**Kick-off: benchtop multiplex PCR pouch instrument**

Hospital laboratories want to test one patient sample for many germs without a molecular biology room. Our sealed, single-use pouch holds all the chemistry. We now need the benchtop instrument that works it from outside, run from a computer. Plan for 1,000 a year.

**The pouch (fixed)**
- The rigid fitment is 126 mm wide (148 over its ears), 23 deep and 9 high. Its film is 123 wide, 85 high and 0.3 thick.
- Twelve wells stand at 9 mm pitch. Each plunger needs 10 mm of travel and still 3 N at the end.
- Liquid must be squeezed between blisters, and five channels closed on command.
- Beads in the first blister must be driven hard enough to break cells. Magnetic beads in the third must be held and let go.
- Two areas need about 30 cycles between 60 and 95 °C. One is a card whose 102 wells fill a 20.5 mm circle. They glow green under blue light and must all be read in one picture.

**Targets**
- A run takes at most 75 minutes, in rooms of 15 to 30 °C.
- Closed, at most 280 mm wide, 430 deep and 180 high. At most 10 kg, so that one person can carry it.
- No user action above 15 N. The lid opens at least 90° and stays open. A lid left ajar must not read as shut.
- Overheating is stopped without software.
- A leak of 30 ml down the pouch stays off the electronics. Surfaces are wiped with water, ethanol and dilute bleach.
- The user changes the dust filter without opening the case.
- Mains 100 to 240 V through an IEC 60320 C14 inlet; safety to IEC 61010-1. The computer connects by USB type A and six-pin IEEE 1394.
- Factory cost: aim for 3,000 dollars, tooling included.

We have machining, sheet metal, electronics and final assembly. Regular suppliers cover castings, forgings, plastics, rubber, extrusions, pressings, springs, glass, optics, pneumatics and printed parts.

---

**What the pouch asks for**

The instrument needs twelve pushes, five pinches, a magnet, six squeezed areas, a beater, two thermal zones and a camera, all on one film 123 mm wide. The governing loads are 3 N at the end of a 10 mm push, and 35 K up and down about 30 times.

**1. Stand the pouch upright**

The camera, actuators, slot, heaters, sink and fan make a stack 166 mm thick. Laid flat on a floor 9.5 mm above the bench, under a 4 mm roof, it would reach 180 mm, with nothing left for boards or a lid. Half of it would also have to lift for loading. Upright, the stack uses the instrument's depth, the pouch drops in from above, and a leak runs out below.

The slot is 2 mm wide, milled into the heater plate, so one depth sets the gap. Its mouth widens to 9 mm. Two sprung balls hold the fitment on its ledge.

**2. Use air for every squeeze**

Eighteen small motors, twelve of them at 9 mm pitch, would be costly, and the blisters would still need soft pressure. One compressor serves both.

- Pistons run in 7 mm bores, which leave 2 mm webs. At 3.5 bar each gives 0.35 × 38.5 = 13.5 N. The seal takes up to 1.7 N and the return spring 6.5 N at full stroke, which leaves 5.3 N. A 5 mm bore gives only 6.9 N, which would leave 3.9 N for seal, spring and any fall in pressure.
- The same piston pinches the five channels and moves the magnet, so one brass turning serves 18 places. The magnet withdraws 10 mm.
- A clear silicone sheet forms six bladders, fed at 1.2 bar. A stainless frame squeezes its beads from 2.5 to 2 mm.
- Twenty-four plug-in valves, 8 mm wide, stand on one milled manifold.
- The reservoir holds about 85 ml. One dosing stroke sweeps 0.38 ml, so the pressure hardly moves. At the 4.5 bar relief setting its tube carries 0.45 × 28 / (2 × 2) = 3.2 MPa.

**3. Break the cells through a slit**

A bladed aluminium rotor on a 7 W motor reaches 0.8 mm into the first blister through a slit in the heater plate. That blister's bladder is vented meanwhile. The tips are bevelled so that they don't cut the film.

**4. Cool as actively as we heat**

Each copper spreader weighs about 26 g and stores 9.9 J/K. With a resistance heater and a fan on its bare 6 cm² back, even 100 W/m²K would take about two minutes to cool from 95 to 60 °C in a 30 °C room. Thirty cycles would spend 60 of the 75 minutes on cooling alone.

A 24 W Peltier module heats and cools instead: 35 K × 9.9 J/K / 24 W is about 14 s up, before losses. Glass-filled PPS bezels keep the heat out of the plate. Both modules share one finned sink and fan. A 110 °C cut-out on each spreader works without software. The sink has a third. If its fan stops, modules that cool put their 48 W into its 122 J/K, which is about 24 K a minute, and keep the spreaders too cold to trip theirs. The sink's cut-out opens a relay on the driver board that feeds both modules.

**5. Read the card from behind**

The camera looks through a 22 mm bore and the clear bladder, which covers the 20.5 mm circle. Three blue LEDs sit round its lens, behind a moulded ring lens and a filter. I estimate 7 mW/cm² on the card.

**6. A lid that springs ajar unless latched**

The lid turns 104° on a steel rod, and a torsion spring raises it. The striker snaps under a hook, which a button with 3 mm of travel releases. A spring plunger lifts an unlatched lid 5.5 mm at the striker, whose edge then stands above the lid sensor. A lip on the lid backs the fitment against the dosing rods.

**7. Keep leaks and dust off the electronics**

A polypropylene tray under the slot holds about 45 ml. The heaters' leads hang in loops over it. The rear fan draws air through a foam filter. The filter's guard has its own outside screws, while the fan is held from inside. Air leaves through staggered louvres.

**8. Power**

Peltier modules (48 W), beater (7), compressor (12), fans (3), lamp (1.2) and all valves (12) add up to 83 W, so the 12 V supply is a 100 W unit. The rated input of 70 W holds only if the software never runs them all at once. The model shows no such limit: the highest draw, with the supply's losses, must be worked out before release, and the rating raised if need be. At half the fan's free flow of 38 m³/h, 83 W would heat the air by about 13 K. The chassis has its own earth stud.

**9. A light frame under a cast cover**

Steel sheet would weigh nearly three times as much as aluminium of the same thickness, so the chassis is 1.52 mm aluminium 5052. The curved housing could be injection-moulded, but at 1,000 a year and this cost aim I choose reaction-cast polyurethane from aluminium tools. The tucked-in skirt is cast apart and bonded in, as its ledge would lock the cover on its core.

**Making**

- Reaction-cast and painted: cover, skirt, fascia, vents, deck. Walls may vary; faces need draft.
- Moulded: PC-ABS lid, ABS guard, PC light pipe and lamp lens, PPS bezels, PP tray, silicone sheet, NBR gasket. The deep plastic ones need draft, and each needs a clean parting face.
- Laser-cut and bent: aluminium chassis, legs and cable bar; stainless motor bracket; steel striker. Inside radii equal the thickness.
- Laser-cut flat: port bracket, bladder frame and latch hook. The frame's bevel and countersinks are then machined.
- Milled: slot plates, manifold, optics block, reservoir caps and beater in 6061; spreaders in copper. Inside corners are round.
- Turned: pistons, keepers, pins and button.
- Sawn: heat sink, reservoir tube, hinge sleeve.
- Die-cut: filter, fan seal, lid window, labels.
- Coiled: springs.
- Cut from glass sheet: the window before the camera.
- Etched and reflowed: five circuit boards.
- Bought: valves, compressor, regulator, motor, fans, camera, filters, supply, power entry, sensors, fittings and fasteners.

**Assembly**

1. Press nuts and standoffs into the chassis; fit feet, control board, inlet, fan and ports.
2. Mount the supply, driver board, compressor and regulator. Screw the reservoir down before its glue sets, so that the floor lines up its caps.
3. On the bench, load springs and pistons into the bladder plate and press in the keepers. Add sheet, frame, gasket and manifold.
4. Plug in the valves, screw the valve board over their pins, then solder.
5. Add the optics, the heater plate with its heaters, the beater and the legs.
6. Screw this unit to the floor, slide in the tray, connect hoses and leads.
7. Fit the deck with its latch, then the lid.
8. Lower the bonded cover and fit its nine screws and caps.

**Check against the brief**

| Target | Verdict |
|---|---|
| 280 × 430 × 180 mm | Met: 254 × 390 × 160 |
| 10 kg | Estimated at 6 kg; to be weighed |
| 3 N after 10 mm | Force met by calculation: 5.3 N. Travel not shown: the rods' 10 mm start 1.7 mm behind the mouths of the fitment's wells. Unless its plungers stand out that far, the stroke must grow |
| Five channels, magnet | Travel met: pinching takes 1.7 mm of the pistons' 10, and the magnet withdraws 10; sealing, capture and release to be tested |
| Squeezing blisters, breaking cells | To be tested |
| 60 to 95 °C, 30 cycles, 75 minutes | To be tested |
| Card in one picture | The bore leaves 22 mm free; the camera's field and the brightness to be tested |
| 15 N for the user | Worked: button 10 N, lid 10 N, pouch 12.5 N; pouch to be tested, as ball plungers vary |
| Lid 90°, stays open | Met: 104°, leaning past upright |
| Ajar lid | Lifted 5.5 mm, which leaves the striker only 1.5 mm above the lid sensor; switching point to be tested. If it still reads shut there, the plunger must lift farther |
| Overheating | Met at the spreaders: a cut-out each. The sink has its own, for both modules, as modules that cool put their 48 W into it and keep the spreaders too cold to trip theirs; the sink with its fan stopped is to be tested. Open for a stalled beater or compressor: the model shows no cut-out or fuse for either, and each needs one |
| 30 ml leak | Met for one leak down the slot: 45 ml. Missed for a second, which would overfill the tray, as this comes out only with the cover off; before release, the user must be able to empty it without baring the mains, and a door for it in the cover's flank has to be worked out. Missed for spray through the beater's slit, which can pass the tray by; how much does is to be tested. Before release, a splash hood round the beater must drain it into the tray; its room beside the motor has to be worked out. The model still lacks this hood and a tray that the user can empty safely |
| Wiping | To be tested, bleach above all |
| Filter from outside | Met: four screws |
| Mains and computer sockets | Met: C14 inlet, 100 to 240 V supply, USB-A, six-pin IEEE 1394 |
| IEC 61010-1, 15 to 30 °C rooms | To be tested |
| 3,000 dollars | Not costed; served by soft tooling, one air supply and 18 equal pistons |

**Trade-offs I accept**

- The driver board lies under the slot and relies on the drip tray. This one stays open until the splash hood and a tray that the user can empty are drawn.
- The soldered valve board makes a single valve slow to replace.
- The two zones share a sink, so each feels the other.
- The lid spring beats the lid's weight by only about 0.1 N at 30°, so hinge friction must stay low.
- Bead squeeze may range from 11 to 28% with tolerances; leak tests must cover both ends.

design.py (build123d, millimetres) builds the pieces and their assembly, and ends with product, the parts list, where each made piece names the folder of its shop programs. Its other words: bodies: what moves as one, the first standing still; joins: how the copies of a body hold; joints: a tree, each at 0 in the pose drawn; stops: copies that meet at the end of a range; followers: pushed along until they touch; springs: their two ends; order: each copy with the way it comes from, and how far; show: about six seconds of the product at work; bends: pressed aside as the other moves; yearly: how many are made in a year; spec: the ratings, loads, sizes and flows of such a product; aside: pushed off its place meanwhile; harnesses: wires and cables with their ends, holds and runs, cut to length. Part 1 of 3:

FILE: design.py
"""Benchtop multiplex PCR pouch instrument. The rear panel faces -y; the user stands at +y."""
from functools import cache
from math import atan2, cos, degrees, pi, radians, sin, tan

from build123d import *


# Chassis
SHEET, FOOT_H, FOOT_D = 1.52, 8, 24
FLOOR = FOOT_H + SHEET
HALF, NOSE_HALF, TAPER_Y, REAR, FRONT = 104, 99, 302, 4, 360
PANEL_IN, PANEL_TOP, FLANGE_TOP = REAR + SHEET, 134, 28
CLEAR = {2.5: 2.9, 3: 3.4, 4: 4.5}
CLINCH = {2.5: 4.2, 3: 4.2, 4: 5.4}
THREAD_PITCH, THREAD_L = {2.5: 0.45, 3: 0.5, 4: 0.7, 5: 0.8}, {3: 8.5, 4: 9.5}

# Cover and fascia
WALL, BOND, SHOULDER_R, BROW_R, REAR_R = 4, 0.1, 18, 7, 3  # wall and glue line
COVER_PLAY, NOSE_PLAY, DECK_PLAY, COVER_HOLE = 0.9, 0.4, 1.2, 4.5  # at the skirt's mouth, more at its nose, round the deck and the M3 screws
DRAFT, COVE_R = 1, 2.5
SKIRT_Z, LEDGE_REAR, LEDGE_FRONT = 2.5, 22.5, 27
OPENING_HALF, OPENING_TOP, OPENING_R = 92.5, 128, 6
FLANK = [(15, 127.2), (85, 123.8), (165, 116)]  # z, half width
FLANK_TUCK = [(100, 0), (190, 0), (250, 0), (300, 1.5), (340, 6.5), (372, 14), (400, 24)]  # y, drawn in by
ROOF = [(-10, 160), (75, 159), (165, 155.5), (240, 150), (303, 141.5), (344, 129), (366, 108), (379, 70), (387, 20)]  # y, z
ROOF_SWEEP = 20  # the nose falls back by this at the flanks
RIM_FOOT = [(-10, 139), (75, 140), (165, 142), (240, 140), (295, 132), (330, 118), (351, 98), (363, 66), (371, 20)]
TROUGH = [(61, 20), (61.5, 50), (64, 78), (70, 103), (82.5, 126), (95.5, 146), (108, 167)]  # half width, z
TROUGH_SIDE = [(4, 170), (56, 147.5), (56, 0), (410, 0), (410, 170)]  # y, z: it ends in a slope at the rear
POD = {31: [(110, 170), (110, 250), (107, 310), (94, 355), (61, 377), (0, 385)],
       90: [(107, 170), (105, 250), (99, 305), (87, 343), (61, 365), (0, 378)],
       160: [(104, 170), (98, 250), (90, 298), (79, 332), (57, 354), (0, 365)]}  # z: half plan
POD_CROWN = [(30, 146, 1.5), (65, 147.8, 2.6), (110, 150, 4), (170, 152.3, 6), (240, 153.4, 9), (300, 152.5, 11),
             (335, 148.5, 11), (365, 138.5, 10), (395, 122, 10)]  # y, z, fall at the sides
POD_EDGE = [(280, 141.5), (310, 136), (322, 132.5), (335, 125), (350, 109), (353, 101), (280, 101)]  # y, z of the land on its glued edge
VENT = [(268, 105), (335, 105), (351, 42), (283, 40)]  # y, z
VENT_T, VENT_SLOTS, VENT_PITCH, VENT_SLOT, VENT_STAGGER = 2, 7, 8.6, (53, 3), 2.5
LIGHT_Y, LIGHT_Z, LIGHT_SIZE, LIGHT_L = 373.2, 118, (24, 4.4), 14
WELL = [(90, 169), (88, 240), (82, 310), (0, 315)]  # half outline of the opening for deck and lid
WELL_R = 25
BUTTON_Y, BUTTON_D, COLLAR_D = 326, 12, 17
CAP_D, CAP_H, CAP_SEAT, CAP_Z = 12.5, 5.5, 1, 17
REAR_CAPS = [(s * x, z) for x, z in ((99.5, 119), (98, 27.5)) for s in (-1, 1)]
FRONT_CAPS, SIDE_CAP_Y = (-86, 0, 86), 172

# Rear panel, as x, z
FAN, FAN_SIZE, FAN_DEPTH, FAN_PITCH = (-43.5, 97), 60, 25, 50
FAN_POST, FAN_SEAL = (7.1, 1.55, 10), (63, 55, 10)  # clinch standoff M4; side, bore and free thickness of the foam
FAN_Y = REAR + FAN_POST[2] + FAN_DEPTH
GUARD_H, GUARD_T, GUARD_RINGS, GUARD_BAR, GUARD_BOSS = 6, 2, (7.7, 15.6, 23.5), 1.6, 10
PORT, PORT_WINDOW, PORT_T = (11.3, 105.7), (39.5, 21.6), 1.9
USB_X, USB_FACE, FIREWIRE_X, PORT_PITCH = 6, (16, 14), 24.5, 28.4
PORT_SCREWS = [(x, PORT[1] + s * PORT_PITCH / 2) for x in (0, FIREWIRE_X) for s in (-1, 1)]
USB_EARS = [(-11.5, 4.4), (11.5, -4.4)]
INLET, INLET_PITCH, INLET_CUT, INLET_T, ROCKER_THROW = (60.3, 92), 40, (27.4, 51), 3, 24
LIVE_PIN, EARTH_PIN = 12.5, 15.5  # IEC 60320 C14: earth makes first
BAR_SCREWS, BAR_Y, BAR_W, BAR_TIES = [(-88.5, 119.5), (82.5, 119.5)], 66, 12, (28, -58)
SPARE_NUT, EARTH_STUD = (40, 118), (86.5, 106)
RATING_LABEL, NAME_LABEL = [(-8, 61), (42, 61), (33, 85.5), (-8, 85.5)], [(-81, 25), (-6.5, 25), (-6.5, 59.5), (-81, 59.5)]
LABEL_T = 0.2

# Floor, as x
FEET = [(x, y) for x in (-71, 71) for y in (23, 344)]
LEG_X, LEG_Y = 80.5, (172, 202, 252)
PUMP, PUMP_FEET, MOUNT_H = (50.5, 334), [(x, y) for x in (-42.5, 42.5) for y in (-16, 16)], 10
STRAINER, STRAINER_PITCH = (11.5, 307), 10
REGULATOR, REGULATOR_PITCH = (15, 161), 38
TANK_X, TANK_Y, TANK_SCREWS = (78, -47), 110, [(7, 11.8), (7, 0), (-7, 0), (-7, -11.8)]
SUPPLY, SUPPLY_SIZE, SUPPLY_SCREWS = (-89.5, 79.5), (22, 138, 76), [(x, y) for x in (-5.5, 5) for y in (-64, 64)]  # clear of the bend
TIE_MOUNTS = [(-90, 154, 0), (95, 131, 90)]
SPARE_FLOOR_NUTS = [(62.5, 291), (95, 24)]
CONTROL, CONTROL_HOLES = (26, 49.5, FOOT_H + 10), [(x, y) for x in (-55, 55) for y in (-31.5, 31.5)]
DRIVER, DRIVER_HOLES = (-19.5, 227.5, FLOOR + 10), [(x, y) for x in (-36, 36) for y in (-46.5, 46.5)]
PCB = 1.6

# Air reservoir
TANK_D, TANK_WALL, TANK_CAP, TANK_AXIS, TANK_SEAT, TANK_ROOM, TANK_PORT = 32, 2, (22, 40, 47), 29, 8, (26, 19), 3
TANK_BORE = TANK_D + 0.3

# Pouch slot, from the front to the rear, as y
HEATER_Y, FILM_Y, SLOT_Y, FRAME_T, BAY_Y, PLATE_Y, MANIFOLD_Y = 241, 233, 231, 3.04, 209, 183, 173
FACE_Y = SLOT_Y - FRAME_T
RUBBER, SQUEEZE, BEAD, BLADDER_H = 1, 0.2, 1.3, 4.8
BEAD_H, SEAT_DEPTH = 2.5, 2  # the bladders' beads, and the seat into which the frame squeezes them
PLATE_HALF, SLOT_HALF, PLATE_FOOT, SLOT_FOOT, LEDGE_Z, PLATE_TOP = 70, 62, 56, 62, 123.5, 140
LEAD_IN, FRAME_LEAD_IN, LEAD_ANGLE = 4.5, 2.5, 30  # the mouth widens by these to the front and to the rear
LEG_T, LEG_REACH, HOSE_TIE_Y = 1.9, 289, 192
TRAY_Z, TRAY_H, TRAY_T, TRAY_BARB = 43, 8, 1.5, 0.6
TRAY_X, TRAY_Y = (-80, 28, 75), (205, 245.5, 256)  # it steps back beside the beater's motor

# Actuators, as x, z. Twelve dosing pistons stand at the pitch of the pouch's wells
PITCH, DOSE_Z, SEAL_Z, BLISTER_Z, BLADDER_PORT_Z = 9, 128, 107, 86, 77
DOSERS = [(PITCH * (5.5 - k), DOSE_Z) for k in range(12)]
SEALS = [(41 - 2 * PITCH * k, SEAL_Z) for k in range(5)]
MAGNET, MAGNET_RING, MAGNET_ROOM, MAGNET_ROD = (14, 91), (8, 2.48, 6), (8.6, 15), 28  # it comes up inside the bead blister's bladder
PISTONS = [*DOSERS, *SEALS, MAGNET]
ARRAY, ARRAY_PORT = (-45, BLISTER_Z), (-45, 70)
CARD, WELLS_D, WELL_D, WELL_PITCH = (30, 36), 20.5, 1.4, 1.8  # the card's 102 wells fill a circle within the heater's face and the camera's view
BLISTERS = [(50, 16, 30), *((32 - 2 * PITCH * k, 12, 22) for k in range(4))]  # x, width, height: lysis, wash, beads, first PCR, dilution
BLADDERS = [*BLISTERS, (ARRAY[0], 28, 40)]
AIR_PORTS = [*((x, BLADDER_PORT_Z) for x, _, _ in BLISTERS), ARRAY_PORT]
PISTON_BAR, BLADDER_BAR, RELIEF_BAR = 3.5, 1.2, 4.5  # the pistons take the reservoir's air, the bladders the regulator's
BORE, BORE_L, ROD_D, GUIDE_D, STROKE, AIR_D = 7, 24, 3, 3.2, 10, 3.2
HEAD_L, STEM_D, ROD_SEAT, KEEPER = 4, 5.2, 6, (BORE + 0.08, 5.5, 1.5)  # keeper: outside, bore, length
RING_GROOVE, RING_DRAG = (5.22, 1.5), 1.7  # 11% of squeeze; N at breakaway, with PTFE grease
PISTON_Y, PISTON_L = PLATE_Y + KEEPER[2], BORE_L - KEEPER[2] - STROKE
PISTON_SPRING, LATCH_SPRING = (6.6, 0.5, PISTON_L + STROKE - HEAD_L), (4.8, 0.6, 14.5)  # outside, wire, fitted length
BLADDER_SEAT = [(*ARRAY, 34, 46, 16), (0, BLISTER_Z, 96, 28, 5), (BLISTERS[0][0], BLISTER_Z, 22, 36, 10)]  # x, z, width, height, corner; clear of the frame's screws
SIGHT_D, GLASS = 22, (24.8, 2)
CATCHES, CATCH, CATCH_SEAT, CATCH_TRAVEL = [(-58, DOSE_Z), (58, DOSE_Z)], (6, 7, 5), 5.97, 1.5  # body, length, ball
FRAME_SCREWS = [(54, 111), (32, 114), (-4, 114), (-55, 113), (23, 67), (-22, 67)]
HEATER_SCREWS = [(x, z) for x in (-66, 66) for z in (62, 108)]
LEG_SCREWS = [(204, 70), (204, 118)]  # y, z

# Manifold and valves
PORT_STEP, VALVE, VALVE_STEM, VALVE_MOUTH, GALLERY, TRUNK_X = 7.5, (8, 14, 20), 2.5, 3.3, (3.175, 2), 60
BLADDER_FEED, PISTON_FEED, FEED_LEAN = (TRUNK_X, 98), (TRUNK_X, 125), 45
ARRAY_VALVE, MAGNET_VALVE = (-13, BLADDER_PORT_Z), (MAGNET[0], SEAL_Z)
VALVES = [*DOSERS, *SEALS, MAGNET_VALVE, *AIR_PORTS[:-1], ARRAY_VALVE]  # working ports; each supply port lies PORT_STEP higher
GALLERIES = [*([(x, z + PORT_STEP), (TRUNK_X, z + PORT_STEP)] for x, z in (DOSERS[-1], SEALS[-1], AIR_PORTS[-2])),
             [(TRUNK_X, SEAL_Z + PORT_STEP), (TRUNK_X, DOSE_Z + PORT_STEP)], [(TRUNK_X, BLADDER_PORT_Z + PORT_STEP), BLADDER_FEED],
             [MAGNET_VALVE, MAGNET], [ARRAY_VALVE, (ARRAY_VALVE[0], ARRAY_PORT[1])], [(ARRAY_VALVE[0], ARRAY_PORT[1]), ARRAY_PORT]]
MANIFOLD_SCREWS = [*((x, z) for x in (-66, 66) for z in (62, 110, 134)), *((x, 121.2) for x in (-36, 0, 36)), (23, 96), (-13, 96), (23, 68), (-29, 63)]
VALVE_POSTS = [(-54, 121.2), (9, 121.2), (50, 121.2), (-22, 96.5), (45, 96.5)]

# Heaters, beater and optics
ZONES = [ARRAY, (BLISTERS[3][0], BLISTER_Z)]
BEZEL, BEZEL_NOSE, SPREADER_NOSE, PELTIER = (30, 2.5), (27, 1.3), 23, (25, 3.5)  # side, thickness
PAD_T, PAD_SQUEEZE, BEZEL_RIM = 0.4, 0.1, 4.8
SINK_Y = HEATER_Y + 0.5  # clear of the plate: its screws, locked at 0.2 N m, clamp the Peltier modules with 1 MPa
LEADS_X, SPREADER_T = 9, SINK_Y - FILM_Y - PELTIER[1] - PAD_T + PAD_SQUEEZE
PROBE, PROBE_DEPTH = (LEADS_X, (BEZEL[1] + SPREADER_T) / 2), 6
TONGUE, CUT_OUT = (7, 11), (5.4, 10, 2.4)  # each spreader's tongue carries its own cut-out
SINK, SINK_SIZE, SINK_BASE, SINK_PITCH, SINK_HEADS = (-24.5, BLISTER_Z), (74, 26, 52), 6, 40, (6.6, 4.6)
SINK_CUT_OUT = (SINK[0] + SINK_PITCH / 2 - 3, SINK_Y + 23, SINK[1] - SINK_SIZE[2] / 2)  # the foot of the sink's own cut-out, on the side of a thick rib
BEATER, BEATER_H, BLADE_T, BLADE_BEVEL, SHELF_Z, SHAFT_D = (BLISTERS[0][0], 261), 7, 3, 1, 74.5, 2.3
STRIKE, SLIT, SLIT_BEVEL = 0.8, (23, 4.763), (0.4, 14)  # the blades pass through the slit and so far into the lysis blister, whose bladder is vented
BEATER_R, BEATER_Z = BEATER[1] - FILM_Y + STRIKE, BLISTER_Z + BLADE_T / 2 - BEATER_H
BEATER_W, HUB_L, BEATER_BORE, SET_SCREW_Z = 10, 14, 2.35, 3
MOTOR_PITCH, BRACKET_T, BRACKET_X, BRACKET_SCREWS = 16, 3.04, (-19, 12.5), [(BEATER[0] + x, 62) for x in (-14, 7)]
POUCH_SENSOR, SENSOR = (-66, DOSE_Z + 1.5), (4, 22)  # it faces the seated fitment's ear, or else the black bay
OPTICS, OPTICS_SCREW, FILTER_SEAT, CAMERA_L, LENS = (34, 36), 13, (25.2, 8.5), 24, (12.5, 12)
LED_RING, LED_ANGLES, LED_AIM = 9.7, (-30, 90, 210), 0.5  # each dome lies so far inside its LED, which aims the beam at the array
LAMP_LENS, LENS_SEAT, LENS_KEY, DOME = (27, 7, 1.5), (27.2, 5), (14.2, 3), (3, 1.2)  # key: x, size; dome: radius, height
OPTICS_Y, OPTICS_SINK = MANIFOLD_Y - OPTICS[1], 12

# Deck, lid and latch
DECK_T, SHELF_T, SHELF_Y, LID_Z, LID_T, LID_FALL, LID_GAP = 3, 5, 293, 149, 4.4, 2, 1.2
DECK_Z = PLATE_TOP + DECK_T
BAY = [(64.5, 183.5), (64.5, 224), (75, 224), (75, 235), (69.5, 235), (69.5, 240.5)]
NOTCH_FLARE, RAMP_FOOT, RAMP_R = (2, 5), (FILM_Y + 4, LEDGE_Z + 1.3), 15  # flare: width, depth; the ramp rises at 45 degrees from its foot
DECK_SCREWS = [(x, y) for x in (-83, 83) for y in (176, 207)]
HINGE_Y, HINGE_Z, HINGE_D, HINGE_HALF, PIN_END, LID_OPEN = 192, 145.5, 4, 72.5, 2.8, 104
KNUCKLE, EAR, EAR_R, STOP_W = (56, 64), (64.5, 69.5), 5, 13
PANE, PANE_Y, PANE_T = (108, 18), 211, 1.5
COIL_X, COIL = 45, (3, 0.9, 9, 1)  # radius, wire, turns, pitch
SLEEVE = (6.5, 1, COIL_X + KNUCKLE[0] - 1.5)  # outside, wall, length
STRIKER_Y, STRIKER_T, STRIKER_Z, STRIKER_SCREWS = 307.6, 1.21, LID_Z - 3, [(-6, 300.3), (6, 300.3)]
PIVOT_Z, PIVOT_HALF, HOOK_T, HOOK_Z, HOOK_PLAY, HOOK_SPRING, PRESS, LID_SENSOR_X = 115, 9, 4.76, 134, 0.7, 14, 3, 7.2
SPRING_SEAT = PIVOT_Z - 0.5
LATCH_FLOOR = SPRING_SEAT - LATCH_SPRING[2]
STRIKER_TIP, POCKET_Z, HOOK_BACK = HOOK_Z - 3.5, HOOK_Z - 6, STRIKER_Y + 10.7
KICKER_X, KICKER, KICK = -11.5, (4, 18, 7), 5.5  # a plunger lifts the freed striker past the hook: body, length, head
LID_AJAR = round(degrees(atan2(KICK, STRIKER_Y - HINGE_Y)), 1)
BUTTON_Z, BUTTON_H, BUTTON_STEM, GUIDE_FOOT, LAMP_Y = 148, 9, 5, 131, 337
SPRING_LEGS, SPRING_DIP = (18, 10.2), 12

# Bought units and the pouch
INLET_DEPTH, SOCKET_L, FITTING_L, ELBOW_H, ELBOW_L, MOTOR_L, LEADS_L = 30, 18, 16.7, 12, 18.5, 42, 24
TEE_L, TEE_BRANCH = 26, (11, 15)
FILM_T = 0.3

# The toggle of the mains switch, from the rocker's pivot
TRUNNION, ROCKER_STEM, ROCKER_SEAT = (2, 13), (4.6, 8.5), 3  # diameter, span; side, reach; the spring's seat lies outside the pivot
ROCKER_SPRING, PLUNGER_D, PLUNGER_REACH, PLUNGER_TRAVEL = (2.8, 0.4, 8), 3, 9.5, 1  # reach: to the centre of its round nose
CONTACT, CONTACT_SLOPE = (8, 4, 0.6), 20  # length, width, thickness; the plunger climbs at this angle to the blade's ridge
TILT, SLOPE = radians(ROCKER_THROW / 2), radians(CONTACT_SLOPE)
RIDGE = (PLUNGER_REACH * cos(TILT + SLOPE) + PLUNGER_D / 2) / cos(SLOPE)
SWITCH_W, SWITCH_FLOOR = 6, RIDGE + CONTACT[0] / 2 * tan(SLOPE)

LOW = (Align.CENTER, Align.CENTER, Align.MIN)
CUT = Mode.SUBTRACT
UP, DOWN, BACK, FORE, RIGHT, LEFT = (0, 0, 1), (0, 0, -1), (0, -1, 0), (0, 1, 0), (1, 0, 0), (-1, 0, 0)
TURNS = {UP: (0, 0, 0), DOWN: (180, 0, 0), BACK: (90, 0, 0), FORE: (-90, 0, 0), RIGHT: (0, 90, 0), LEFT: (0, -90, 0)}


def at(x, y, z, way=UP, spin=0):
    """The place of a piece whose own z points along way."""
    return Location((x, y, z), TURNS[way]) * Rot(0, 0, spin)


def across(y):
    """The upright plane at y, with x and z as its axes; its normal points to the rear."""
    return Plane.XZ.offset(-y)


def both(half):
    """A half outline followed by its mirror image."""
    return [*half, *((-x, y) for x, y in reversed(half) if x)]


def square(x, y, pitch):
    return [(x + i * pitch / 2, y + j * pitch / 2) for i in (-1, 1) for j in (-1, 1)]


def shifted(points, by):
    """The points of a curve, moved to its right."""
    ways = [Vector(points[min(k + 1, len(points) - 1)]) - Vector(points[max(k - 1, 0)]) for k in range(len(points))]
    return [(u + by * w.Y / w.length, v - by * w.X / w.length) for (u, v), w in zip(points, ways)]


def rods(points, d, z0, z1, plane=Plane.XY):
    """Cylinders from z0 to z1 over a plane: holes when cut, bosses when added."""
    return [plane * Pos(x, y, min(z0, z1)) * Solid.make_cylinder(d / 2, abs(z1 - z0)) for x, y in points]


def rod(d, z0, z1, plane=Plane.XY):
    return rods([(0, 0)], d, z0, z1, plane)


def slab(x0, x1, y0, y1, z0, z1):
    return Pos(x0, y0, z0) * Solid.make_box(x1 - x0, y1 - y0, z1 - z0)


def outline(points, r=0):
    """A face through the corners, which are rounded to r."""
    face = Face(Wire.make_polygon(points))
    face = face if face.normal_at().Z > 0 else Face(Wire.make_polygon(points[::-1]))
    return face.fillet_2d(r, face.vertices()) if r else face


def turned(*profile):
    """A solid of revolution about z, from (radius, z) corners."""
    with BuildPart() as part:
        with BuildSketch(Plane.XZ):
            add(outline(profile))
        revolve(axis=Axis.Z)
    return part.part


# ---- Housing

def flank_body(inset):
    with BuildPart() as body:
        for z, half in FLANK:
            side = [(half - inset, inset), *shifted([(half - tuck, y) for y, tuck in FLANK_TUCK], -inset)]
            with BuildSketch(Plane.XY.offset(z)):
                with BuildLine():
                    Spline(side)
                    mirror(about=Plane.YZ)
                    for x, y in (side[0], side[-1]):
                        Line((x, y), (-x, y))
                make_face()
        loft()
    return body.part


def roof_body(rows):
    with BuildPart() as body:
        for x, sweep_back in ((-130, ROOF_SWEEP), (0, 0), (130, ROOF_SWEEP)):
            line = [(y - sweep_back * (max(y, 0) / ROOF[-1][0]) ** 2, z) for y, z in rows]
            with BuildSketch(Plane.YZ.offset(x)):
                with BuildLine():
                    Spline(line)
                    Polyline(line[-1], (line[0][0], line[-1][1]), line[0])
                make_face()
        loft()
    return body.part


def ledge(lift=0):
    return Plane((0, 0, LEDGE_REAR + lift), x_dir=RIGHT, z_dir=(0, LEDGE_REAR - LEDGE_FRONT, ROOF[-1][0]))


@cache
def hull(inset=0):
    """The cover's outer body, or the body that lies inset under it."""
    with BuildPart() as body:
        add(flank_body(inset))
        add(roof_body(shifted(ROOF, inset)), mode=Mode.INTERSECT)
        fillet(body.edges().sort_by(SortBy.LENGTH)[-2:], SHOULDER_R - inset)
        if not inset:
            split(bisect_by=ledge())
            fillet(body.faces().sort_by(Axis.Z)[0].edges().sort_by(SortBy.LENGTH)[-2:], WALL - 0.5)
            fillet(body.faces().sort_by(Axis.Y)[0].edges().sort_by(Axis.Z)[1:], REAR_R)
    return body.part


def trough(grow=0):
    """The channel between the cover's cheeks, in which the fascia lies."""
    side = shifted(TROUGH, grow)
    with BuildPart() as body:
        with BuildSketch(across(400)):
            with BuildLine():
                Spline(side)
                mirror(about=Plane.YZ)
                for x, z in (side[0], side[-1]):
                    Line((x, z), (-x, z))
            make_face()
        extrude(amount=400)
        with BuildSketch(Plane.YZ):
            add(outline(TROUGH_SIDE))
            if grow:
                offset(amount=grow, kind=Kind.INTERSECTION)
        extrude(amount=2 * HALF, both=True, mode=Mode.INTERSECT)
    return body.part


def pod(inset=0):
    """The fascia's outer body: a round nose under a crowned top."""
    with BuildPart(mode=Mode.PRIVATE) as crown:
        for y, z, fall in POD_CROWN:
            with BuildSketch(across(y)):
                with BuildLine():
                    top = ThreePointArc((-115, z - fall - inset), (0, z - inset), (115, z - fall - inset))
                    Polyline(top @ 1, (115, min(POD) + inset), (-115, min(POD) + inset), top @ 0)
                make_face()
        loft()
    with BuildPart() as body:
        for z, half in POD.items():
            plan = shifted(both([(half[0][0], 40 - inset), (half[0][0], 100), *half]), -inset)
            with BuildSketch(Plane.XY.offset(z - 1)):
                with BuildLine():
                    Spline(plan)
                    Line(plan[-1], plan[0])
                make_face()
        loft()
        add(crown.part, mode=Mode.INTERSECT)
        fillet(body.faces().sort_by(Axis.Z)[-1].edges().sort_by(SortBy.LENGTH)[-1], BROW_R - inset)
    return body.part


def floor_plan(grow, r=0, nose=0):
    return outline(both([(HALF + grow, REAR - grow), (HALF + grow, TAPER_Y + 30), (NOSE_HALF + 1.5 + grow, FRONT + grow + nose)]), r)


def well(inset=0):
    """The outline of the opening in the fascia, which deck and lid share."""
    (x0, y0), (x1, y1), (x2, y2), (_, y3) = WELL
    with BuildSketch(mode=Mode.PRIVATE) as plan:
        with BuildLine():
            side = ThreePointArc((x0 - inset, y0 + inset), (x1 - inset, y1), (x2 - inset, y2 - inset))
            mirror(about=Plane.YZ)
            ThreePointArc(side @ 1, (0, y3 - inset), (inset - x2, y2 - inset))
            Line(side @ 0, (inset - x0, y0 + inset))
        make_face()
        fillet(plan.vertices().group_by(Axis.Y)[-1], WELL_R - inset)
        fillet(plan.vertices().group_by(Axis.Y)[0], 5 - inset)
    return plan.sketch


def vent_prism(side, inset):
    with BuildPart() as prism:
        with BuildSketch(Plane.YZ.offset(side * HALF)):
            add(outline(VENT, 7))
            offset(amount=-inset)
        extrude(amount=side * 30)
    return prism.part


def skirt_body():
    """The foot of the housing, tucked in round the chassis."""
    with BuildPart() as body:
        extrude(Pos(0, 0, SKIRT_Z) * floor_plan(WALL, REAR_R), min(POD))
        fillet(body.edges().group_by(Axis.Z)[0], 1.5)
        split(bisect_by=ledge(WALL), keep=Keep.BOTTOM)
    return body.part


def make_cover():
    with BuildPart() as cover:
        add(hull())
        add(hull(WALL) - (trough(WALL) - roof_body(RIM_FOOT)), mode=CUT)
        add(trough(), mode=CUT)
        for side in (-1, 1):  # rebates for the vent panels
            add(vent_prism(side, -0.4) - hull(VENT_T), mode=CUT)
            add(vent_prism(side, 3), mode=CUT)
        add(skirt_body().split(across(REAR)))
        with BuildSketch(across(REAR)):  # coves between the ledge and the legs
            with Locations(pair((0, LEDGE_REAR), 2 * (HALF + WALL))):
                Rectangle(2 * COVE_R - 1, 2 * COVE_R - 1)
            with Locations(pair((0, LEDGE_REAR - COVE_R), 2 * (HALF + WALL + COVE_R))):
                Circle(COVE_R, mode=CUT)
        extrude(amount=WALL - 1)
        with BuildSketch(across(REAR + 1)):
            RectangleRounded(2 * OPENING_HALF, 2 * OPENING_TOP, OPENING_R)
        extrude(amount=2 * WALL, mode=CUT)
        add(rods(REAR_CAPS, COVER_HOLE, -1, WALL + 1, across(REAR)), mode=CUT)
    return cover.part


def make_skirt():
    # Cast by itself and bonded in, as its ledge would lock the cover on its core
    with BuildPart() as skirt:
        add(hull(WALL + 2 * BOND).split(ledge()).split(ledge(WALL), Keep.BOTTOM))
        add(trough(WALL + 2 * BOND), mode=CUT)
        add(skirt_body())
        split(bisect_by=across(REAR + 2 * BOND), keep=Keep.BOTTOM)
        extrude(floor_plan(COVER_PLAY, nose=NOSE_PLAY), FLANGE_TOP + 2 * WALL, taper=DRAFT, mode=CUT)
        add(rods([(x, CAP_Z) for x in FRONT_CAPS], COVER_HOLE, -WALL, 0, across(FRONT)), mode=CUT)
        add(rods([(SIDE_CAP_Y, CAP_Z)], COVER_HOLE, -HALF - WALL, HALF + WALL, Plane.YZ), mode=CUT)
        add(rods([(-20.5, FRONT - 3)], 10, 0, FOOT_H), mode=CUT)  # notch to prise the cover off
    return skirt.part


def light_pipe_body(grow=0):
    with BuildPart() as pipe:
        with BuildSketch():
            SlotOverall(LIGHT_SIZE[0] + 2 * grow, LIGHT_SIZE[1] + 2 * grow)
        extrude(amount=-LIGHT_L, taper=1)
    return pipe.part


def make_fascia():
    with BuildPart() as fascia:
        add(pod())
        add(pod(WALL), mode=CUT)
        add(slab(-HALF, HALF, 0, FRONT, 0, min(POD) + WALL + 1), mode=CUT)
        add(trough(-BOND), mode=Mode.INTERSECT)
        extrude(Plane.YZ * outline(POD_EDGE), HALF, both=True, mode=CUT)
        with BuildSketch(Plane.XY.offset(136)):
            add(well(0.4 - DECK_PLAY))
            with Locations((0, BUTTON_Y - 10)):
                SlotCenterToCenter(20, COLLAR_D + 2 * DECK_PLAY, rotation=90)
        extrude(amount=30, mode=CUT)
        add(at(0, LIGHT_Y + 2, LIGHT_Z, FORE) * light_pipe_body(BOND), mode=CUT)
    return fascia.part


def louvres(side, shift):
    y, z = (sum(v) / 4 for v in zip(*VENT))
    lean = degrees(atan2(VENT[0][1] - VENT[3][1], VENT[0][0] - VENT[3][0]))
    with BuildPart() as slots:
        with BuildSketch(Plane.YZ.offset(side * HALF)), Locations((y + shift, z)), GridLocations(VENT_PITCH, 0, VENT_SLOTS, 1):
            SlotOverall(*VENT_SLOT, rotation=lean)
        extrude(amount=side * 30)
    return slots.part


def vent(side):
    """Grooves from outside meet staggered grooves from inside: air passes, and a finger doesn't."""
    with BuildPart() as panel:
        add(vent_prism(side, BOND) & hull())
        add(hull(VENT_T - BOND) - vent_prism(side, 3.3), mode=CUT)
        add(hull(WALL + VENT_T), mode=CUT)
        add(louvres(side, VENT_STAGGER / 2) - hull(WALL), mode=CUT)
        add(louvres(side, -VENT_STAGGER / 2) & hull(VENT_T), mode=CUT)
    return panel.part


def make_left_vent():
    return vent(1)


def make_right_vent():
    return vent(-1)


def make_light_pipe():
    return light_pipe_body()


def make_fan_guard():
    corners = square(0, 0, FAN_PITCH)
    with BuildPart() as guard:
        with BuildSketch():
            RectangleRounded(FAN_SIZE, FAN_SIZE, 4.5)
        extrude(amount=GUARD_H, taper=1)
        with BuildSketch():
            add(filter_plan(0))
        extrude(amount=GUARD_H - GUARD_T, taper=1, mode=CUT)
        with BuildSketch(Plane.XY.offset(GUARD_H)) as windows:
            add(filter_plan(0.8))
            for r in reversed(GUARD_RINGS):
                Circle(r + GUARD_BAR / 2, mode=CUT)
                Circle(r - GUARD_BAR / 2)
            with PolarLocations(GUARD_RINGS[-1] / 2 + 4, 4, 45):
                Rectangle(GUARD_RINGS[-1] + 8, GUARD_BAR, mode=CUT)
            with PolarLocations(GUARD_RINGS[-1] + 3, 4):
                Rectangle(6, GUARD_BAR, mode=CUT)
            fillet([v for v in windows.vertices() if max(abs(v.X), abs(v.Y)) > GUARD_RINGS[-1]], 1.2)
        extrude(amount=-GUARD_T, mode=CUT)
        with Locations(corners):  # countersunk, with draft
            add(turned((0, 0), (2.2, 0), (2.3, GUARD_H - 1.7), (4, GUARD_H), (0, GUARD_H)), mode=CUT)
    return guard.part


def filter_plan(inset):
    with BuildSketch(mode=Mode.PRIVATE) as plan:
        Rectangle(*[FAN_SIZE - 2 * (GUARD_T + inset)] * 2)
        with Locations(square(0, 0, FAN_PITCH + GUARD_BOSS)):
            RectangleRounded(*[2 * (GUARD_BOSS + inset)] * 2, GUARD_BOSS / 2 + inset, mode=CUT)
    return plan.sketch


def make_air_filter():
    return extrude(filter_plan(0.2), GUARD_H - GUARD_T)


def make_fan_seal():
    """Closes the gap between panel and fan, so that all air comes through the filter"""
    side, bore, thick = FAN_SEAL
    with BuildPart() as seal:
        extrude(rounded(0, 0, side, side, 4), thick)
        add(rod(bore, 0, thick) + rods(square(0, 0, FAN_PITCH), FAN_POST[0], 0, thick), mode=CUT)
    return seal.part


def make_rating_label():
    return extrude(outline(RATING_LABEL, 1.2), LABEL_T)


def make_name_label():
    return extrude(outline(NAME_LABEL, 3), LABEL_T)


def make_guide_label():
    return extrude(RectangleRounded(120, 54, 2.5), LABEL_T)


# ---- Sheet metal

def strip(points, t):
    """The section of a bent sheet, from the corners of its middle line; inside radii are t."""
    with BuildSketch(mode=Mode.PRIVATE) as section:
        with BuildLine():
            FilletPolyline(points, radius=1.5 * t)
        trace(line_width=t)
    return section.sketch


def about(centre, points, turn=1):
    return [(centre[0] + turn * x, centre[1] + turn * y) for x, y in points]


def pair(centre, pitch):
    return about(centre, [(-pitch / 2, 0), (pitch / 2, 0)])


LEG_NUTS = [(s * LEG_X, y) for s in (-1, 1) for y in LEG_Y]
FLOOR_NUTS = [*about(PUMP, PUMP_FEET), *pair(STRAINER, STRAINER_PITCH), *(p[:2] for p in TIE_MOUNTS), *SPARE_FLOOR_NUTS]
FLOOR_SCREWS = [*about(SUPPLY, SUPPLY_SCREWS), *(p for x in TANK_X for p in about((x, TANK_Y), TANK_SCREWS))]
PANEL_NUTS = [*REAR_CAPS, SPARE_NUT, *pair(INLET, INLET_PITCH)]


def make_chassis():
    mid, bend = FOOT_H + SHEET / 2, 2 * SHEET
    with BuildPart() as chassis:
        with BuildSketch(Plane.YZ):
            add(strip([(REAR + SHEET / 2, PANEL_TOP), (REAR + SHEET / 2, mid), (FRONT - SHEET / 2, mid), (FRONT - SHEET / 2, FLANGE_TOP)], SHEET))
        extrude(amount=HALF, both=True)
        with BuildSketch():
            add(outline(both([(HALF - bend, 0), (HALF - bend, TAPER_Y + 5), (NOSE_HALF - 0.5, FRONT - 5), (NOSE_HALF - 0.5, FRONT)])))
        extrude(amount=PANEL_TOP, mode=Mode.INTERSECT)
        add(slab(0.2 - HALF, HALF - 0.2, REAR, PANEL_IN, FOOT_H + 8, PANEL_TOP))
        with BuildSketch(across(TAPER_Y)):
            add(strip(both([(HALF - SHEET / 2, FLANGE_TOP), (HALF - SHEET / 2, mid)]), SHEET))
        extrude(amount=TAPER_Y - REAR - 6)
        floor_holes = {CLINCH[4]: FEET + LEG_NUTS, CLINCH[3]: FLOOR_NUTS + about(CONTROL, CONTROL_HOLES),
                       CLEAR[3]: FLOOR_SCREWS + about(DRIVER, DRIVER_HOLES), CLEAR[2.5]: pair(REGULATOR, REGULATOR_PITCH)}
        for d, points in floor_holes.items():
            add(rods(points, d, FOOT_H, FLOOR), mode=CUT)
        for d, points in {CLINCH[3]: PANEL_NUTS, FAN_POST[0]: square(*FAN, FAN_PITCH), CLEAR[3]: BAR_SCREWS, CLEAR[2.5]: PORT_SCREWS, 4: [EARTH_STUD]}.items():
            add(rods(points, d, 0, -SHEET, across(REAR)), mode=CUT)
        with BuildSketch(across(PANEL_IN)):
            with Locations(FAN):  # a cross behind the filter keeps it out of the fan
                Circle(27)
                for angle in (45, -45):
                    Rectangle(FAN_SIZE, 3, rotation=angle, mode=CUT)
            with Locations(PORT):
                Rectangle(*PORT_WINDOW)
            with Locations(INLET):
                RectangleRounded(*INLET_CUT, 1)
        extrude(amount=SHEET, mode=CUT)
        add(rods([(x, CAP_Z) for x in FRONT_CAPS], CLINCH[3], 0, SHEET, across(FRONT)), mode=CUT)
        add(rods([(SIDE_CAP_Y, CAP_Z)], CLINCH[3], -HALF, HALF, Plane.YZ), mode=CUT)
    return chassis.part


def make_port_bracket():
    with BuildPart() as bracket:
        with BuildSketch():
            with Locations(PORT):
                RectangleRounded(46, 38, 2)
            with Locations((USB_X, PORT[1])):
                RectangleRounded(USB_FACE[0] + 0.4, USB_FACE[1] + 0.4, 1, mode=CUT)
            with Locations((FIREWIRE_X, PORT[1])):
                RectangleRounded(6.6, 11.6, 0.5, mode=CUT)
            with Locations(about((USB_X, PORT[1]), USB_EARS) + PORT_SCREWS[2:]):
                Circle(CLEAR[2.5] / 2, mode=CUT)
            with Locations(PORT_SCREWS[:2]):
                Circle(CLINCH[2.5] / 2, mode=CUT)
        extrude(amount=PORT_T)
    return bracket.part


def make_cable_bar():
    """Carries the mains wires across, above the boards"""
    (left, _), (right, _) = BAR_SCREWS
    y = PANEL_IN + SHEET / 2
    with BuildPart() as bar:
        with BuildSketch():
            add(strip([(left - 5, y), (left + 10, y), (left + 10, BAR_Y), (right + 10, BAR_Y), (right + 10, y), (right - 5, y)], SHEET))
        extrude(amount=BAR_W / 2, both=True)
        add(rods([(left, 0), (right, 0)], CLINCH[3], 0, -SHEET, across(PANEL_IN)), mode=CUT)
    return bar.part


def slot_leg(tray_front):
    """Carries the slot's plates, the drip tray and the deck, whose front lies on its arm"""
    web = PLATE_HALF + LEG_T / 2
    with BuildPart() as leg:
        with BuildSketch(across(LEG_REACH)):
            add(strip([(88, FLOOR + LEG_T / 2), (web, FLOOR + LEG_T / 2), (web, PLATE_TOP - LEG_T / 2), (89, PLATE_TOP - LEG_T / 2)], LEG_T))
        extrude(amount=LEG_REACH)
        add(slab(0, HALF, BAY[2][1] - 3.5, LEG_REACH, LEDGE_Z - 1, PLATE_TOP), mode=CUT)  # the arm passes under the loading bay
        add(slab(PLATE_HALF, PLATE_HALF + LEG_T, BAY[-1][1] + 3.5, LEG_REACH, LEDGE_Z - 1, PLATE_TOP))
        with BuildSketch(Plane.YZ):
            add(outline([(165, 0), (266, 0), (266, 58), (215, 95), (LEG_REACH, 125), (LEG_REACH, 150), (169, 150), (169, 95), (165, 40)], 8))
            with Locations((HOSE_TIE_Y, FLOOR + TANK_AXIS)), GridLocations(0, 8, 1, 2):  # a bridge for the hose's tie
                SlotOverall(7, 3, mode=CUT)
            with Locations((TRAY_Y[0] - 0.6, TRAY_Z)):
                Rectangle(tray_front - TRAY_Y[0] + 1.2, TRAY_H + 0.2, align=Align.MIN, mode=CUT)
            with Locations(LEG_SCREWS):
                Circle(CLEAR[4] / 2, mode=CUT)
        extrude(amount=HALF, mode=Mode.INTERSECT)
        add(rods(LEG_NUTS[3:], CLEAR[4], FLOOR, FLOOR + LEG_T), mode=CUT)
        add(rods(DECK_SCREWS[2:], CLINCH[3], PLATE_TOP - LEG_T, PLATE_TOP), mode=CUT)
    return leg.part


def make_left_leg():
    return slot_leg(TRAY_Y[1])


def make_right_leg():
    return mirror(slot_leg(TRAY_Y[2]), Plane.YZ)


def tray_plan():
    (x0, x1, x2), (y0, y1, y2) = TRAY_X, TRAY_Y
    return outline([(x0, y0), (x2, y0), (x2, y1), (x1, y1), (x1, y2), (x0, y2)], 3)


def make_drip_tray():
    """Holds 45 ml of what runs through the slot or off its plates, and slides out through the right leg"""
    plan, middle = tray_plan(), (TRAY_Y[0] + TRAY_Y[2]) / 2
    with BuildPart() as tray:
        extrude(plan, TRAY_H, taper=-DRAFT)
        with BuildSketch(Plane.XY.offset(TRAY_T)):
            offset(plan, -TRAY_T)
        extrude(amount=TRAY_H, taper=-DRAFT, mode=CUT)
        with BuildSketch(), Locations((-PLATE_HALF - LEG_T - TRAY_T / 2, middle)):  # the grip stops against the leg
            Rectangle(TRAY_T, 24)
        extrude(amount=-8, taper=DRAFT)
        with BuildSketch(across(middle)):  # a barb snaps in behind it
            add(outline(about((0.2 - PLATE_HALF, 0), [(0, 0), (TRAY_BARB / 2, -TRAY_BARB), (4, 0)])))
        extrude(amount=4, both=True)
    return tray.part


def make_motor_bracket():
    back = HEATER_Y - BEATER[1] + BRACKET_T / 2
    with BuildPart() as bracket:
        with BuildSketch(Plane.YZ.offset(BRACKET_X[0])):
            add(strip([(back, PLATE_FOOT + 1 - SHELF_Z), (back, BRACKET_T / 2), (12, BRACKET_T / 2)], BRACKET_T))
        extrude(amount=BRACKET_X[1] - BRACKET_X[0])
        add(rod(10.2, 0, BRACKET_T) + rods(pair((0, 0), MOTOR_PITCH), CLEAR[2.5], 0, BRACKET_T), mode=CUT)  # face of a size 385 motor
        add(rods(about((-BEATER[0], -SHELF_Z), BRACKET_SCREWS), CLEAR[3], -BRACKET_T, BRACKET_T, across(back)), mode=CUT)
    return bracket.part


def make_striker():
    with BuildPart() as striker:
        with BuildSketch(Plane.YZ):
            add(strip([(-11.5, -STRIKER_T / 2), (0, -STRIKER_T / 2), (0, STRIKER_TIP - STRIKER_Z)], STRIKER_T))
        extrude(amount=11, both=True)
        fillet(striker.edges().filter_by(Axis.Z).group_by(Axis.Y)[0] + striker.edges().filter_by(Axis.Y).group_by(Axis.Z)[0], 2.5)
        add(slab(-7.5, 7.5, -1, 1, HOOK_Z - STRIKER_Z, HOOK_Z - STRIKER_Z + 6), mode=CUT)
        add(rods(about((0, -STRIKER_Y), STRIKER_SCREWS), 3.2, -STRIKER_T, 0), mode=CUT)
    return striker.part


# ---- Deck, lid and latch

def bay_ramp():
    """What is cut from the bay's front wall: it leads the film to the slot, and lets a thumb down beside the pouch's flap."""
    y, z = RAMP_FOOT
    brow = (y + DECK_Z - z, DECK_Z)
    with BuildPart() as ramp:
        with BuildSketch(Plane.YZ) as section:
            add(outline([RAMP_FOOT, brow, (brow[0] + RAMP_R, DECK_Z), (y, LID_Z)]))
            fillet(section.vertices().sort_by_distance(brow)[0], RAMP_R)
        extrude(amount=SLOT_HALF, both=True)
    return ramp.part

def make_deck():
    shelf, cheek, floor, slope = DECK_Z - DECK_T, HOOK_T / 2 + 0.2, LATCH_FLOOR, tan(radians(DRAFT))
    bay, foot, front = outline(both(BAY)), LEDGE_Z + 0.3, BAY[-1][1]
    lean = radians(LID_OPEN - 90)
    touch, stop, heel = ((HINGE_Y - EAR_R * sin(lean) - back, HINGE_Z + EAR_R * cos(lean) - back * tan(lean)) for back in (0, 3.2, 12))
    with BuildPart() as deck:
        loft([Pos(0, 0, z) * well(inset) for z, inset in ((shelf - SHELF_T, 0.65), (LID_Z, 0.4))])
        with BuildSketch(Plane.XY.offset(LID_Z)), Locations((0, BUTTON_Y - 10)):
            SlotCenterToCenter(20, COLLAR_D, rotation=90)
        extrude(amount=shelf - SHELF_T - LID_Z, taper=DRAFT)
        add(slab(-HALF, HALF, 0, SHELF_Y - DECK_T, 0, PLATE_TOP), mode=CUT)
        basin = loft([Pos(0, 0, z) * well(inset) for z, inset in ((shelf, 2.8), (LID_Z + 1, 2.6))], mode=Mode.PRIVATE)
        add(basin - slab(-HALF, HALF, 0, SHELF_Y, 0, DECK_Z), mode=CUT)
        with BuildSketch(Plane.XY.offset(PLATE_TOP)):  # walls of the loading bay
            offset(bay, 3, kind=Kind.INTERSECTION)
            split(bisect_by=across(BAY_Y + 0.5), keep=Keep.BOTTOM)
        extrude(amount=foot - PLATE_TOP, taper=DRAFT)
        extrude(Pos(0, 0, LEDGE_Z + DECK_T) * bay, 20, taper=-DRAFT / 2, mode=CUT)
        add(slab(-BAY[0][0], BAY[0][0], BAY_Y, front, LEDGE_Z, LEDGE_Z + DECK_T), mode=CUT)
        with BuildSketch(Plane.YZ):  # the ramp's lip drips into the slot's mouth
            add(outline([RAMP_FOOT, (RAMP_FOOT[0], foot), (front + 1, foot), (front + 1 + shelf - foot, shelf), (front + 1, shelf), (front + 1, foot + 7)]))
        extrude(amount=SLOT_HALF + 2, both=True)
        add(bay_ramp(), mode=CUT)
        (x, y0), (_, y1), (flare, depth) = *BAY[2:4], NOTCH_FLARE  # the notches' mouths gather the pouch's ears
        loft([Pos(0, 0, z) * outline(both([(x + out, y0 - out), (x + out, y1 + out)])) for z, out in ((DECK_Z - depth, 0), (DECK_Z, flare))], mode=CUT)
        for s in (-1, 1):  # hinge ears; the open lid stands on the slopes behind them
            with BuildSketch(Plane.YZ.offset(s * EAR[0])):
                add(outline([touch, heel, (heel[0], DECK_Z), (BAY_Y + 3, DECK_Z), (HINGE_Y + 3, LID_Z - 0.5)]))
                with Locations((HINGE_Y, HINGE_Z)):
                    Circle(EAR_R)
            extrude(amount=s * (EAR[1] - EAR[0]))
            extrude(Plane.YZ.offset(s * EAR[0]) * outline([stop, heel, (heel[0], DECK_Z), (stop[0], DECK_Z)]), s * STOP_W)
        add(rods([(HINGE_Y, HINGE_Z)], HINGE_D + 0.2, -EAR[1], EAR[1], Plane.YZ), mode=CUT)
        for s in (-1, 1):  # room for the rod's clips
            add(rods([(HINGE_Y, HINGE_Z)], 7.6, s * EAR[1], s * (HINGE_HALF + 1), Plane.YZ), mode=CUT)
        add(rods([(HINGE_Y, HINGE_Z)], HINGE_D + 0.6, HINGE_HALF, HALF, Plane.YZ), mode=CUT)  # the rod's way in
        add(slab(-6, 6, 299, LAMP_Y, floor - 4, shelf - SHELF_T))  # latch housing
        add([slab(-16, 16, LAMP_Y - 10, LAMP_Y, LIGHT_Z - 5, LIGHT_Z + 5), slab(0, 12, 299, STRIKER_Y, HOOK_Z - 6, shelf)])
        add(slab(KICKER_X - 4.5, -6, STRIKER_Y - 5, STRIKER_Y + 5, PIVOT_Z + 5, POCKET_Z))
        hook_room = outline(both([(cheek + slope * (LAMP_Y - 5 - SHELF_Y), SHELF_Y), (cheek, LAMP_Y - 5)]))
        extrude(Pos(0, 0, floor) * hook_room, GUIDE_FOOT - 1 - floor, mode=CUT)
        add([slab(-3.4, 3.4, SHELF_Y, HOOK_BACK, 0, POCKET_Z), slab(-3.4, 3.4, STRIKER_Y, HOOK_BACK, POCKET_Z, shelf + 2)], mode=CUT)
        add([slab(-12, 12, STRIKER_Y - 3, STRIKER_Y + 3, POCKET_Z, shelf), *rods([(KICKER_X, STRIKER_Y)], KICKER[2] + 1, POCKET_Z, shelf)], mode=CUT)
        add(rods([(KICKER_X, STRIKER_Y)], KICKER[0] + 0.1, PIVOT_Z, POCKET_Z), mode=CUT)
        add(slab(0.4 - PLATE_HALF, -SLOT_HALF - 1, front + 1, front + 9, foot + 1, PLATE_TOP))  # boss of the pouch sensor
        add(rods([POUCH_SENSOR], SENSOR[0] + 0.1, 0, -SENSOR[1], across(BAY[3][1])), mode=CUT)
        add(slab(-7, 7, HOOK_BACK, LAMP_Y - 5, LIGHT_Z + 5, GUIDE_FOOT), mode=CUT)
        add(rods([(0, BUTTON_Y)], BUTTON_D + 0.8, BUTTON_Z - PRESS, LID_Z) + rods([(0, BUTTON_Y)], BUTTON_STEM + 0.3, GUIDE_FOOT, LID_Z), mode=CUT)
        add(rods([(0, STRIKER_Y + HOOK_SPRING)], 2.3, floor - 4, floor), mode=CUT)  # a screw's tip locates the latch spring
        add(rods([(STRIKER_Y, PIVOT_Z)], HINGE_D + 0.2, -6, 6, Plane.YZ), mode=CUT)
        with BuildSketch(across(STRIKER_Y - 2)), Locations((LID_SENSOR_X + 2.5, HOOK_Z - 1.5)):  # saddle of the lid sensor, open to the side
            SlotCenterToCenter(5, SENSOR[0] + 0.1)
        extrude(amount=8, mode=CUT)
        add(rods(pair((0, LIGHT_Z), 22), 2.3, 0, 10, across(LAMP_Y)), mode=CUT)
        with Locations([(x, y, DECK_Z) for x, y in DECK_SCREWS]):
            CounterSinkHole(CLEAR[3] / 2, 2.8, DECK_T, 90)
    return deck.part


def make_lid():
    top, half, width = LID_Z + LID_T, WELL[0][0], KNUCKLE[1] - KNUCKLE[0]
    knuckles = [(s * sum(KNUCKLE) / 2, HINGE_Y) for s in (-1, 1)]
    with BuildPart() as lid:
        for z, inset in ((LID_Z, LID_GAP), (top, LID_GAP + 0.2)):
            with BuildSketch(Plane.XY.offset(z)) as plan:
                add(well(inset))
                split(bisect_by=across(HINGE_Y + EAR_R + (inset - LID_GAP) / 4), keep=Keep.BOTTOM)
                fillet(plan.vertices().group_by(Axis.Y)[0], 8)
        loft()
        with BuildSketch(Plane.XY.offset(LID_Z)), Locations(about((0, 2), knuckles)):
            Rectangle(width, 12.4)
        extrude(amount=LID_T, taper=2)
        with BuildSketch(across(FRONT)):  # crown
            with BuildLine():
                crown = ThreePointArc((-half, top - LID_FALL), (0, top - 0.1), (half, top - LID_FALL))
                Polyline(crown @ 1, (half, 0), (-half, 0), crown @ 0)
            make_face()
        extrude(amount=FRONT, mode=Mode.INTERSECT)
        with BuildSketch(Plane.YZ):  # the knuckles' backs clear the plate below as the lid opens
            add(outline([(HINGE_Y - 5, LID_Z), (HINGE_Y, top), (HINGE_Y - 5, top)]))
        extrude(amount=half, both=True, mode=CUT)
        with BuildPart():
            with BuildSketch(Plane.XY.offset(LID_Z)), Locations(knuckles):
                Rectangle(width, 8.4)
            tips = extrude(amount=HINGE_Z - 4 - LID_Z, taper=1)
            fillet(tips.edges().group_by(Axis.Z)[0].filter_by(Axis.X), 3.9)
        with BuildSketch(Plane.XY.offset(LID_Z)), Locations(about((0, 16), knuckles)), GridLocations(5, 0, 2, 1):  # ribs tie the knuckles to the plate
            Rectangle(2.6, 30)
        extrude(amount=-6, taper=1)
        with BuildSketch(Plane.XY.offset(LID_Z)), Locations((0, FILM_Y + 1.7)):  # the lip that backs the fitment
            Rectangle(120, 2.8)
        extrude(amount=DOSE_Z - 2 - LID_Z, taper=0.6)
        with BuildSketch(Plane.XY.offset(LID_Z)), Locations((0, 223)):
            Rectangle(120, 2)
        extrude(amount=-4, taper=1)
        with BuildSketch(Plane.XY.offset(LID_Z)), Locations(pair((0, 223), 5 * PITCH)):  # two posts keep it from rising
            Circle(1.8)
        extrude(amount=DOSE_Z + 4.6 - LID_Z, taper=1)
        add(rods(STRIKER_SCREWS, 8, STRIKER_Z, LID_Z))
        with BuildSketch(Plane.XY.offset(STRIKER_Z)), Locations(STRIKER_SCREWS):  # for heat-set inserts M3
            Circle(2)
        extrude(amount=5, taper=0.6, mode=CUT)
        with BuildSketch(Plane.XY.offset(LID_Z + 2)), Locations((0, PANE_Y)):
            RectangleRounded(PANE[0] + 0.4, PANE[1] + 0.4, 1.5)
        extrude(amount=LID_T, mode=CUT)
        with BuildSketch(Plane.XY.offset(LID_Z)), Locations((0, PANE_Y)), GridLocations(26, 0, 4, 1):
            RectangleRounded(24, 13, 1.5)
        extrude(amount=LID_T, mode=CUT)
        add(rods([(HINGE_Y, HINGE_Z)], HINGE_D + 0.2, -half, half, Plane.YZ), mode=CUT)
    return lid.part


def make_lid_window():
    return extrude(RectangleRounded(*PANE, 1.5), PANE_T)


def clipped_pin(half_length):
    r, seat = HINGE_D / 2, half_length - PIN_END  # grooves for DIN 6799 3.2
    half = [(r, seat), (1.6, seat), (1.6, seat + 0.7), (r, seat + 0.7), (r, half_length - 0.3), (r - 0.3, half_length), (0, half_length)]
    return turned(*half, *((x, -z) for x, z in reversed(half)))


def make_hinge_rod():
    return clipped_pin(HINGE_HALF)


def make_latch_pin():
    return clipped_pin(PIVOT_HALF)


def tube(d, wall, length):
    return turned((d / 2 - wall, 0), (d / 2, 0), (d / 2, length), (d / 2 - wall, length))


def make_hinge_sleeve():
    return tube(*SLEEVE)


def make_lid_spring():
    """A torsion spring along z. One leg lies under the lid, the other on the bladder plate."""
    r, wire, turns, pitch = COIL
    length = pitch * (turns + (180 - SPRING_DIP) / 360)
    with BuildPart() as spring:
        add(Pos(0, 0, -wire / 2) * tube(2 * r + wire + 0.02, wire + 0.02, length + wire))
        add(rods([(r, length)], wire, 0, SPRING_LEGS[0], Plane.YZ))
        add(Rot(0, 0, -SPRING_DIP) * rods([(-r, 0)], wire, 0, SPRING_LEGS[1], Plane.YZ)[0])
    return spring.part


def make_latch_hook():
    """A bell crank: the button presses its level arm, and its nose leaves the striker. The shutting striker rides down the nose's ramp."""
    nose = HOOK_Z + HOOK_PLAY - PIVOT_Z
    notch = about((HOOK_SPRING, 0), both([(-2.7, -2), (-2.7, SPRING_SEAT - PIVOT_Z)]))  # seats the spring
    with BuildPart() as hook:
        with BuildSketch():
            add(outline([(0, -2), *notch, (22, -2), (22, 3), (5.5, 3), (5.5, nose + 6), (2.4, nose + 6), (-1, nose + 0.8), (-1, nose), (0.9, nose), (0.9, 12), (-3, 2)]))
            Circle(5)
            Circle(HINGE_D / 2 + 0.05, mode=CUT)
        extrude(amount=HOOK_T / 2, both=True)
    return hook.part


def make_button():
    r, stem, groove, tip = BUTTON_D / 2, BUTTON_STEM / 2, GUIDE_FOOT - BUTTON_Z, PIVOT_Z + 3 - BUTTON_Z  # groove for DIN 6799 4
    return turned((0, tip), (stem - 0.5, tip), (stem, tip + 0.5), (stem, groove - 0.7), (2, groove - 0.7), (2, groove + 0.05), (stem, groove + 0.05),
                  (stem, 0), (r, 0), (r, BUTTON_H - 0.6), (r - 0.6, BUTTON_H), (0, BUTTON_H))


def make_latch_spring():
    return tube(*LATCH_SPRING)


# ---- The slot. Its plates lie in x and height; their z points to the rear

def plate_plan(top):
    return outline(both([(PLATE_HALF, PLATE_FOOT), (PLATE_HALF, top)]))


def rounded(x, y, width, height, r):
    return outline(about((x, y), both([(width / 2, -height / 2), (width / 2, height / 2)])), r)


def bladder_plan(inset, bladders=BLADDERS):
    with BuildSketch(mode=Mode.PRIVATE) as plan:
        for x, width, height in bladders:
            with Locations((x, BLISTER_Z)):
                SlotOverall(height - 2 * inset, width - 2 * inset, rotation=90)
    return plan.sketch


def seat_plan(inset):
    with BuildSketch(mode=Mode.PRIVATE) as plan:
        for x, z, width, height, r in BLADDER_SEAT:
            add(rounded(x, z, width - 2 * inset, height - 2 * inset, r - inset))
    return plan.sketch


def tapped(points, d, face, way, plane=Plane.XY):
    """Blind tapped holes into a face: the thread, and the drilled end under it."""
    return rods(points, d, face, face + way * THREAD_L[d], plane) + rods(points, d - THREAD_PITCH[d], face, face + way * (THREAD_L[d] + 2), plane)
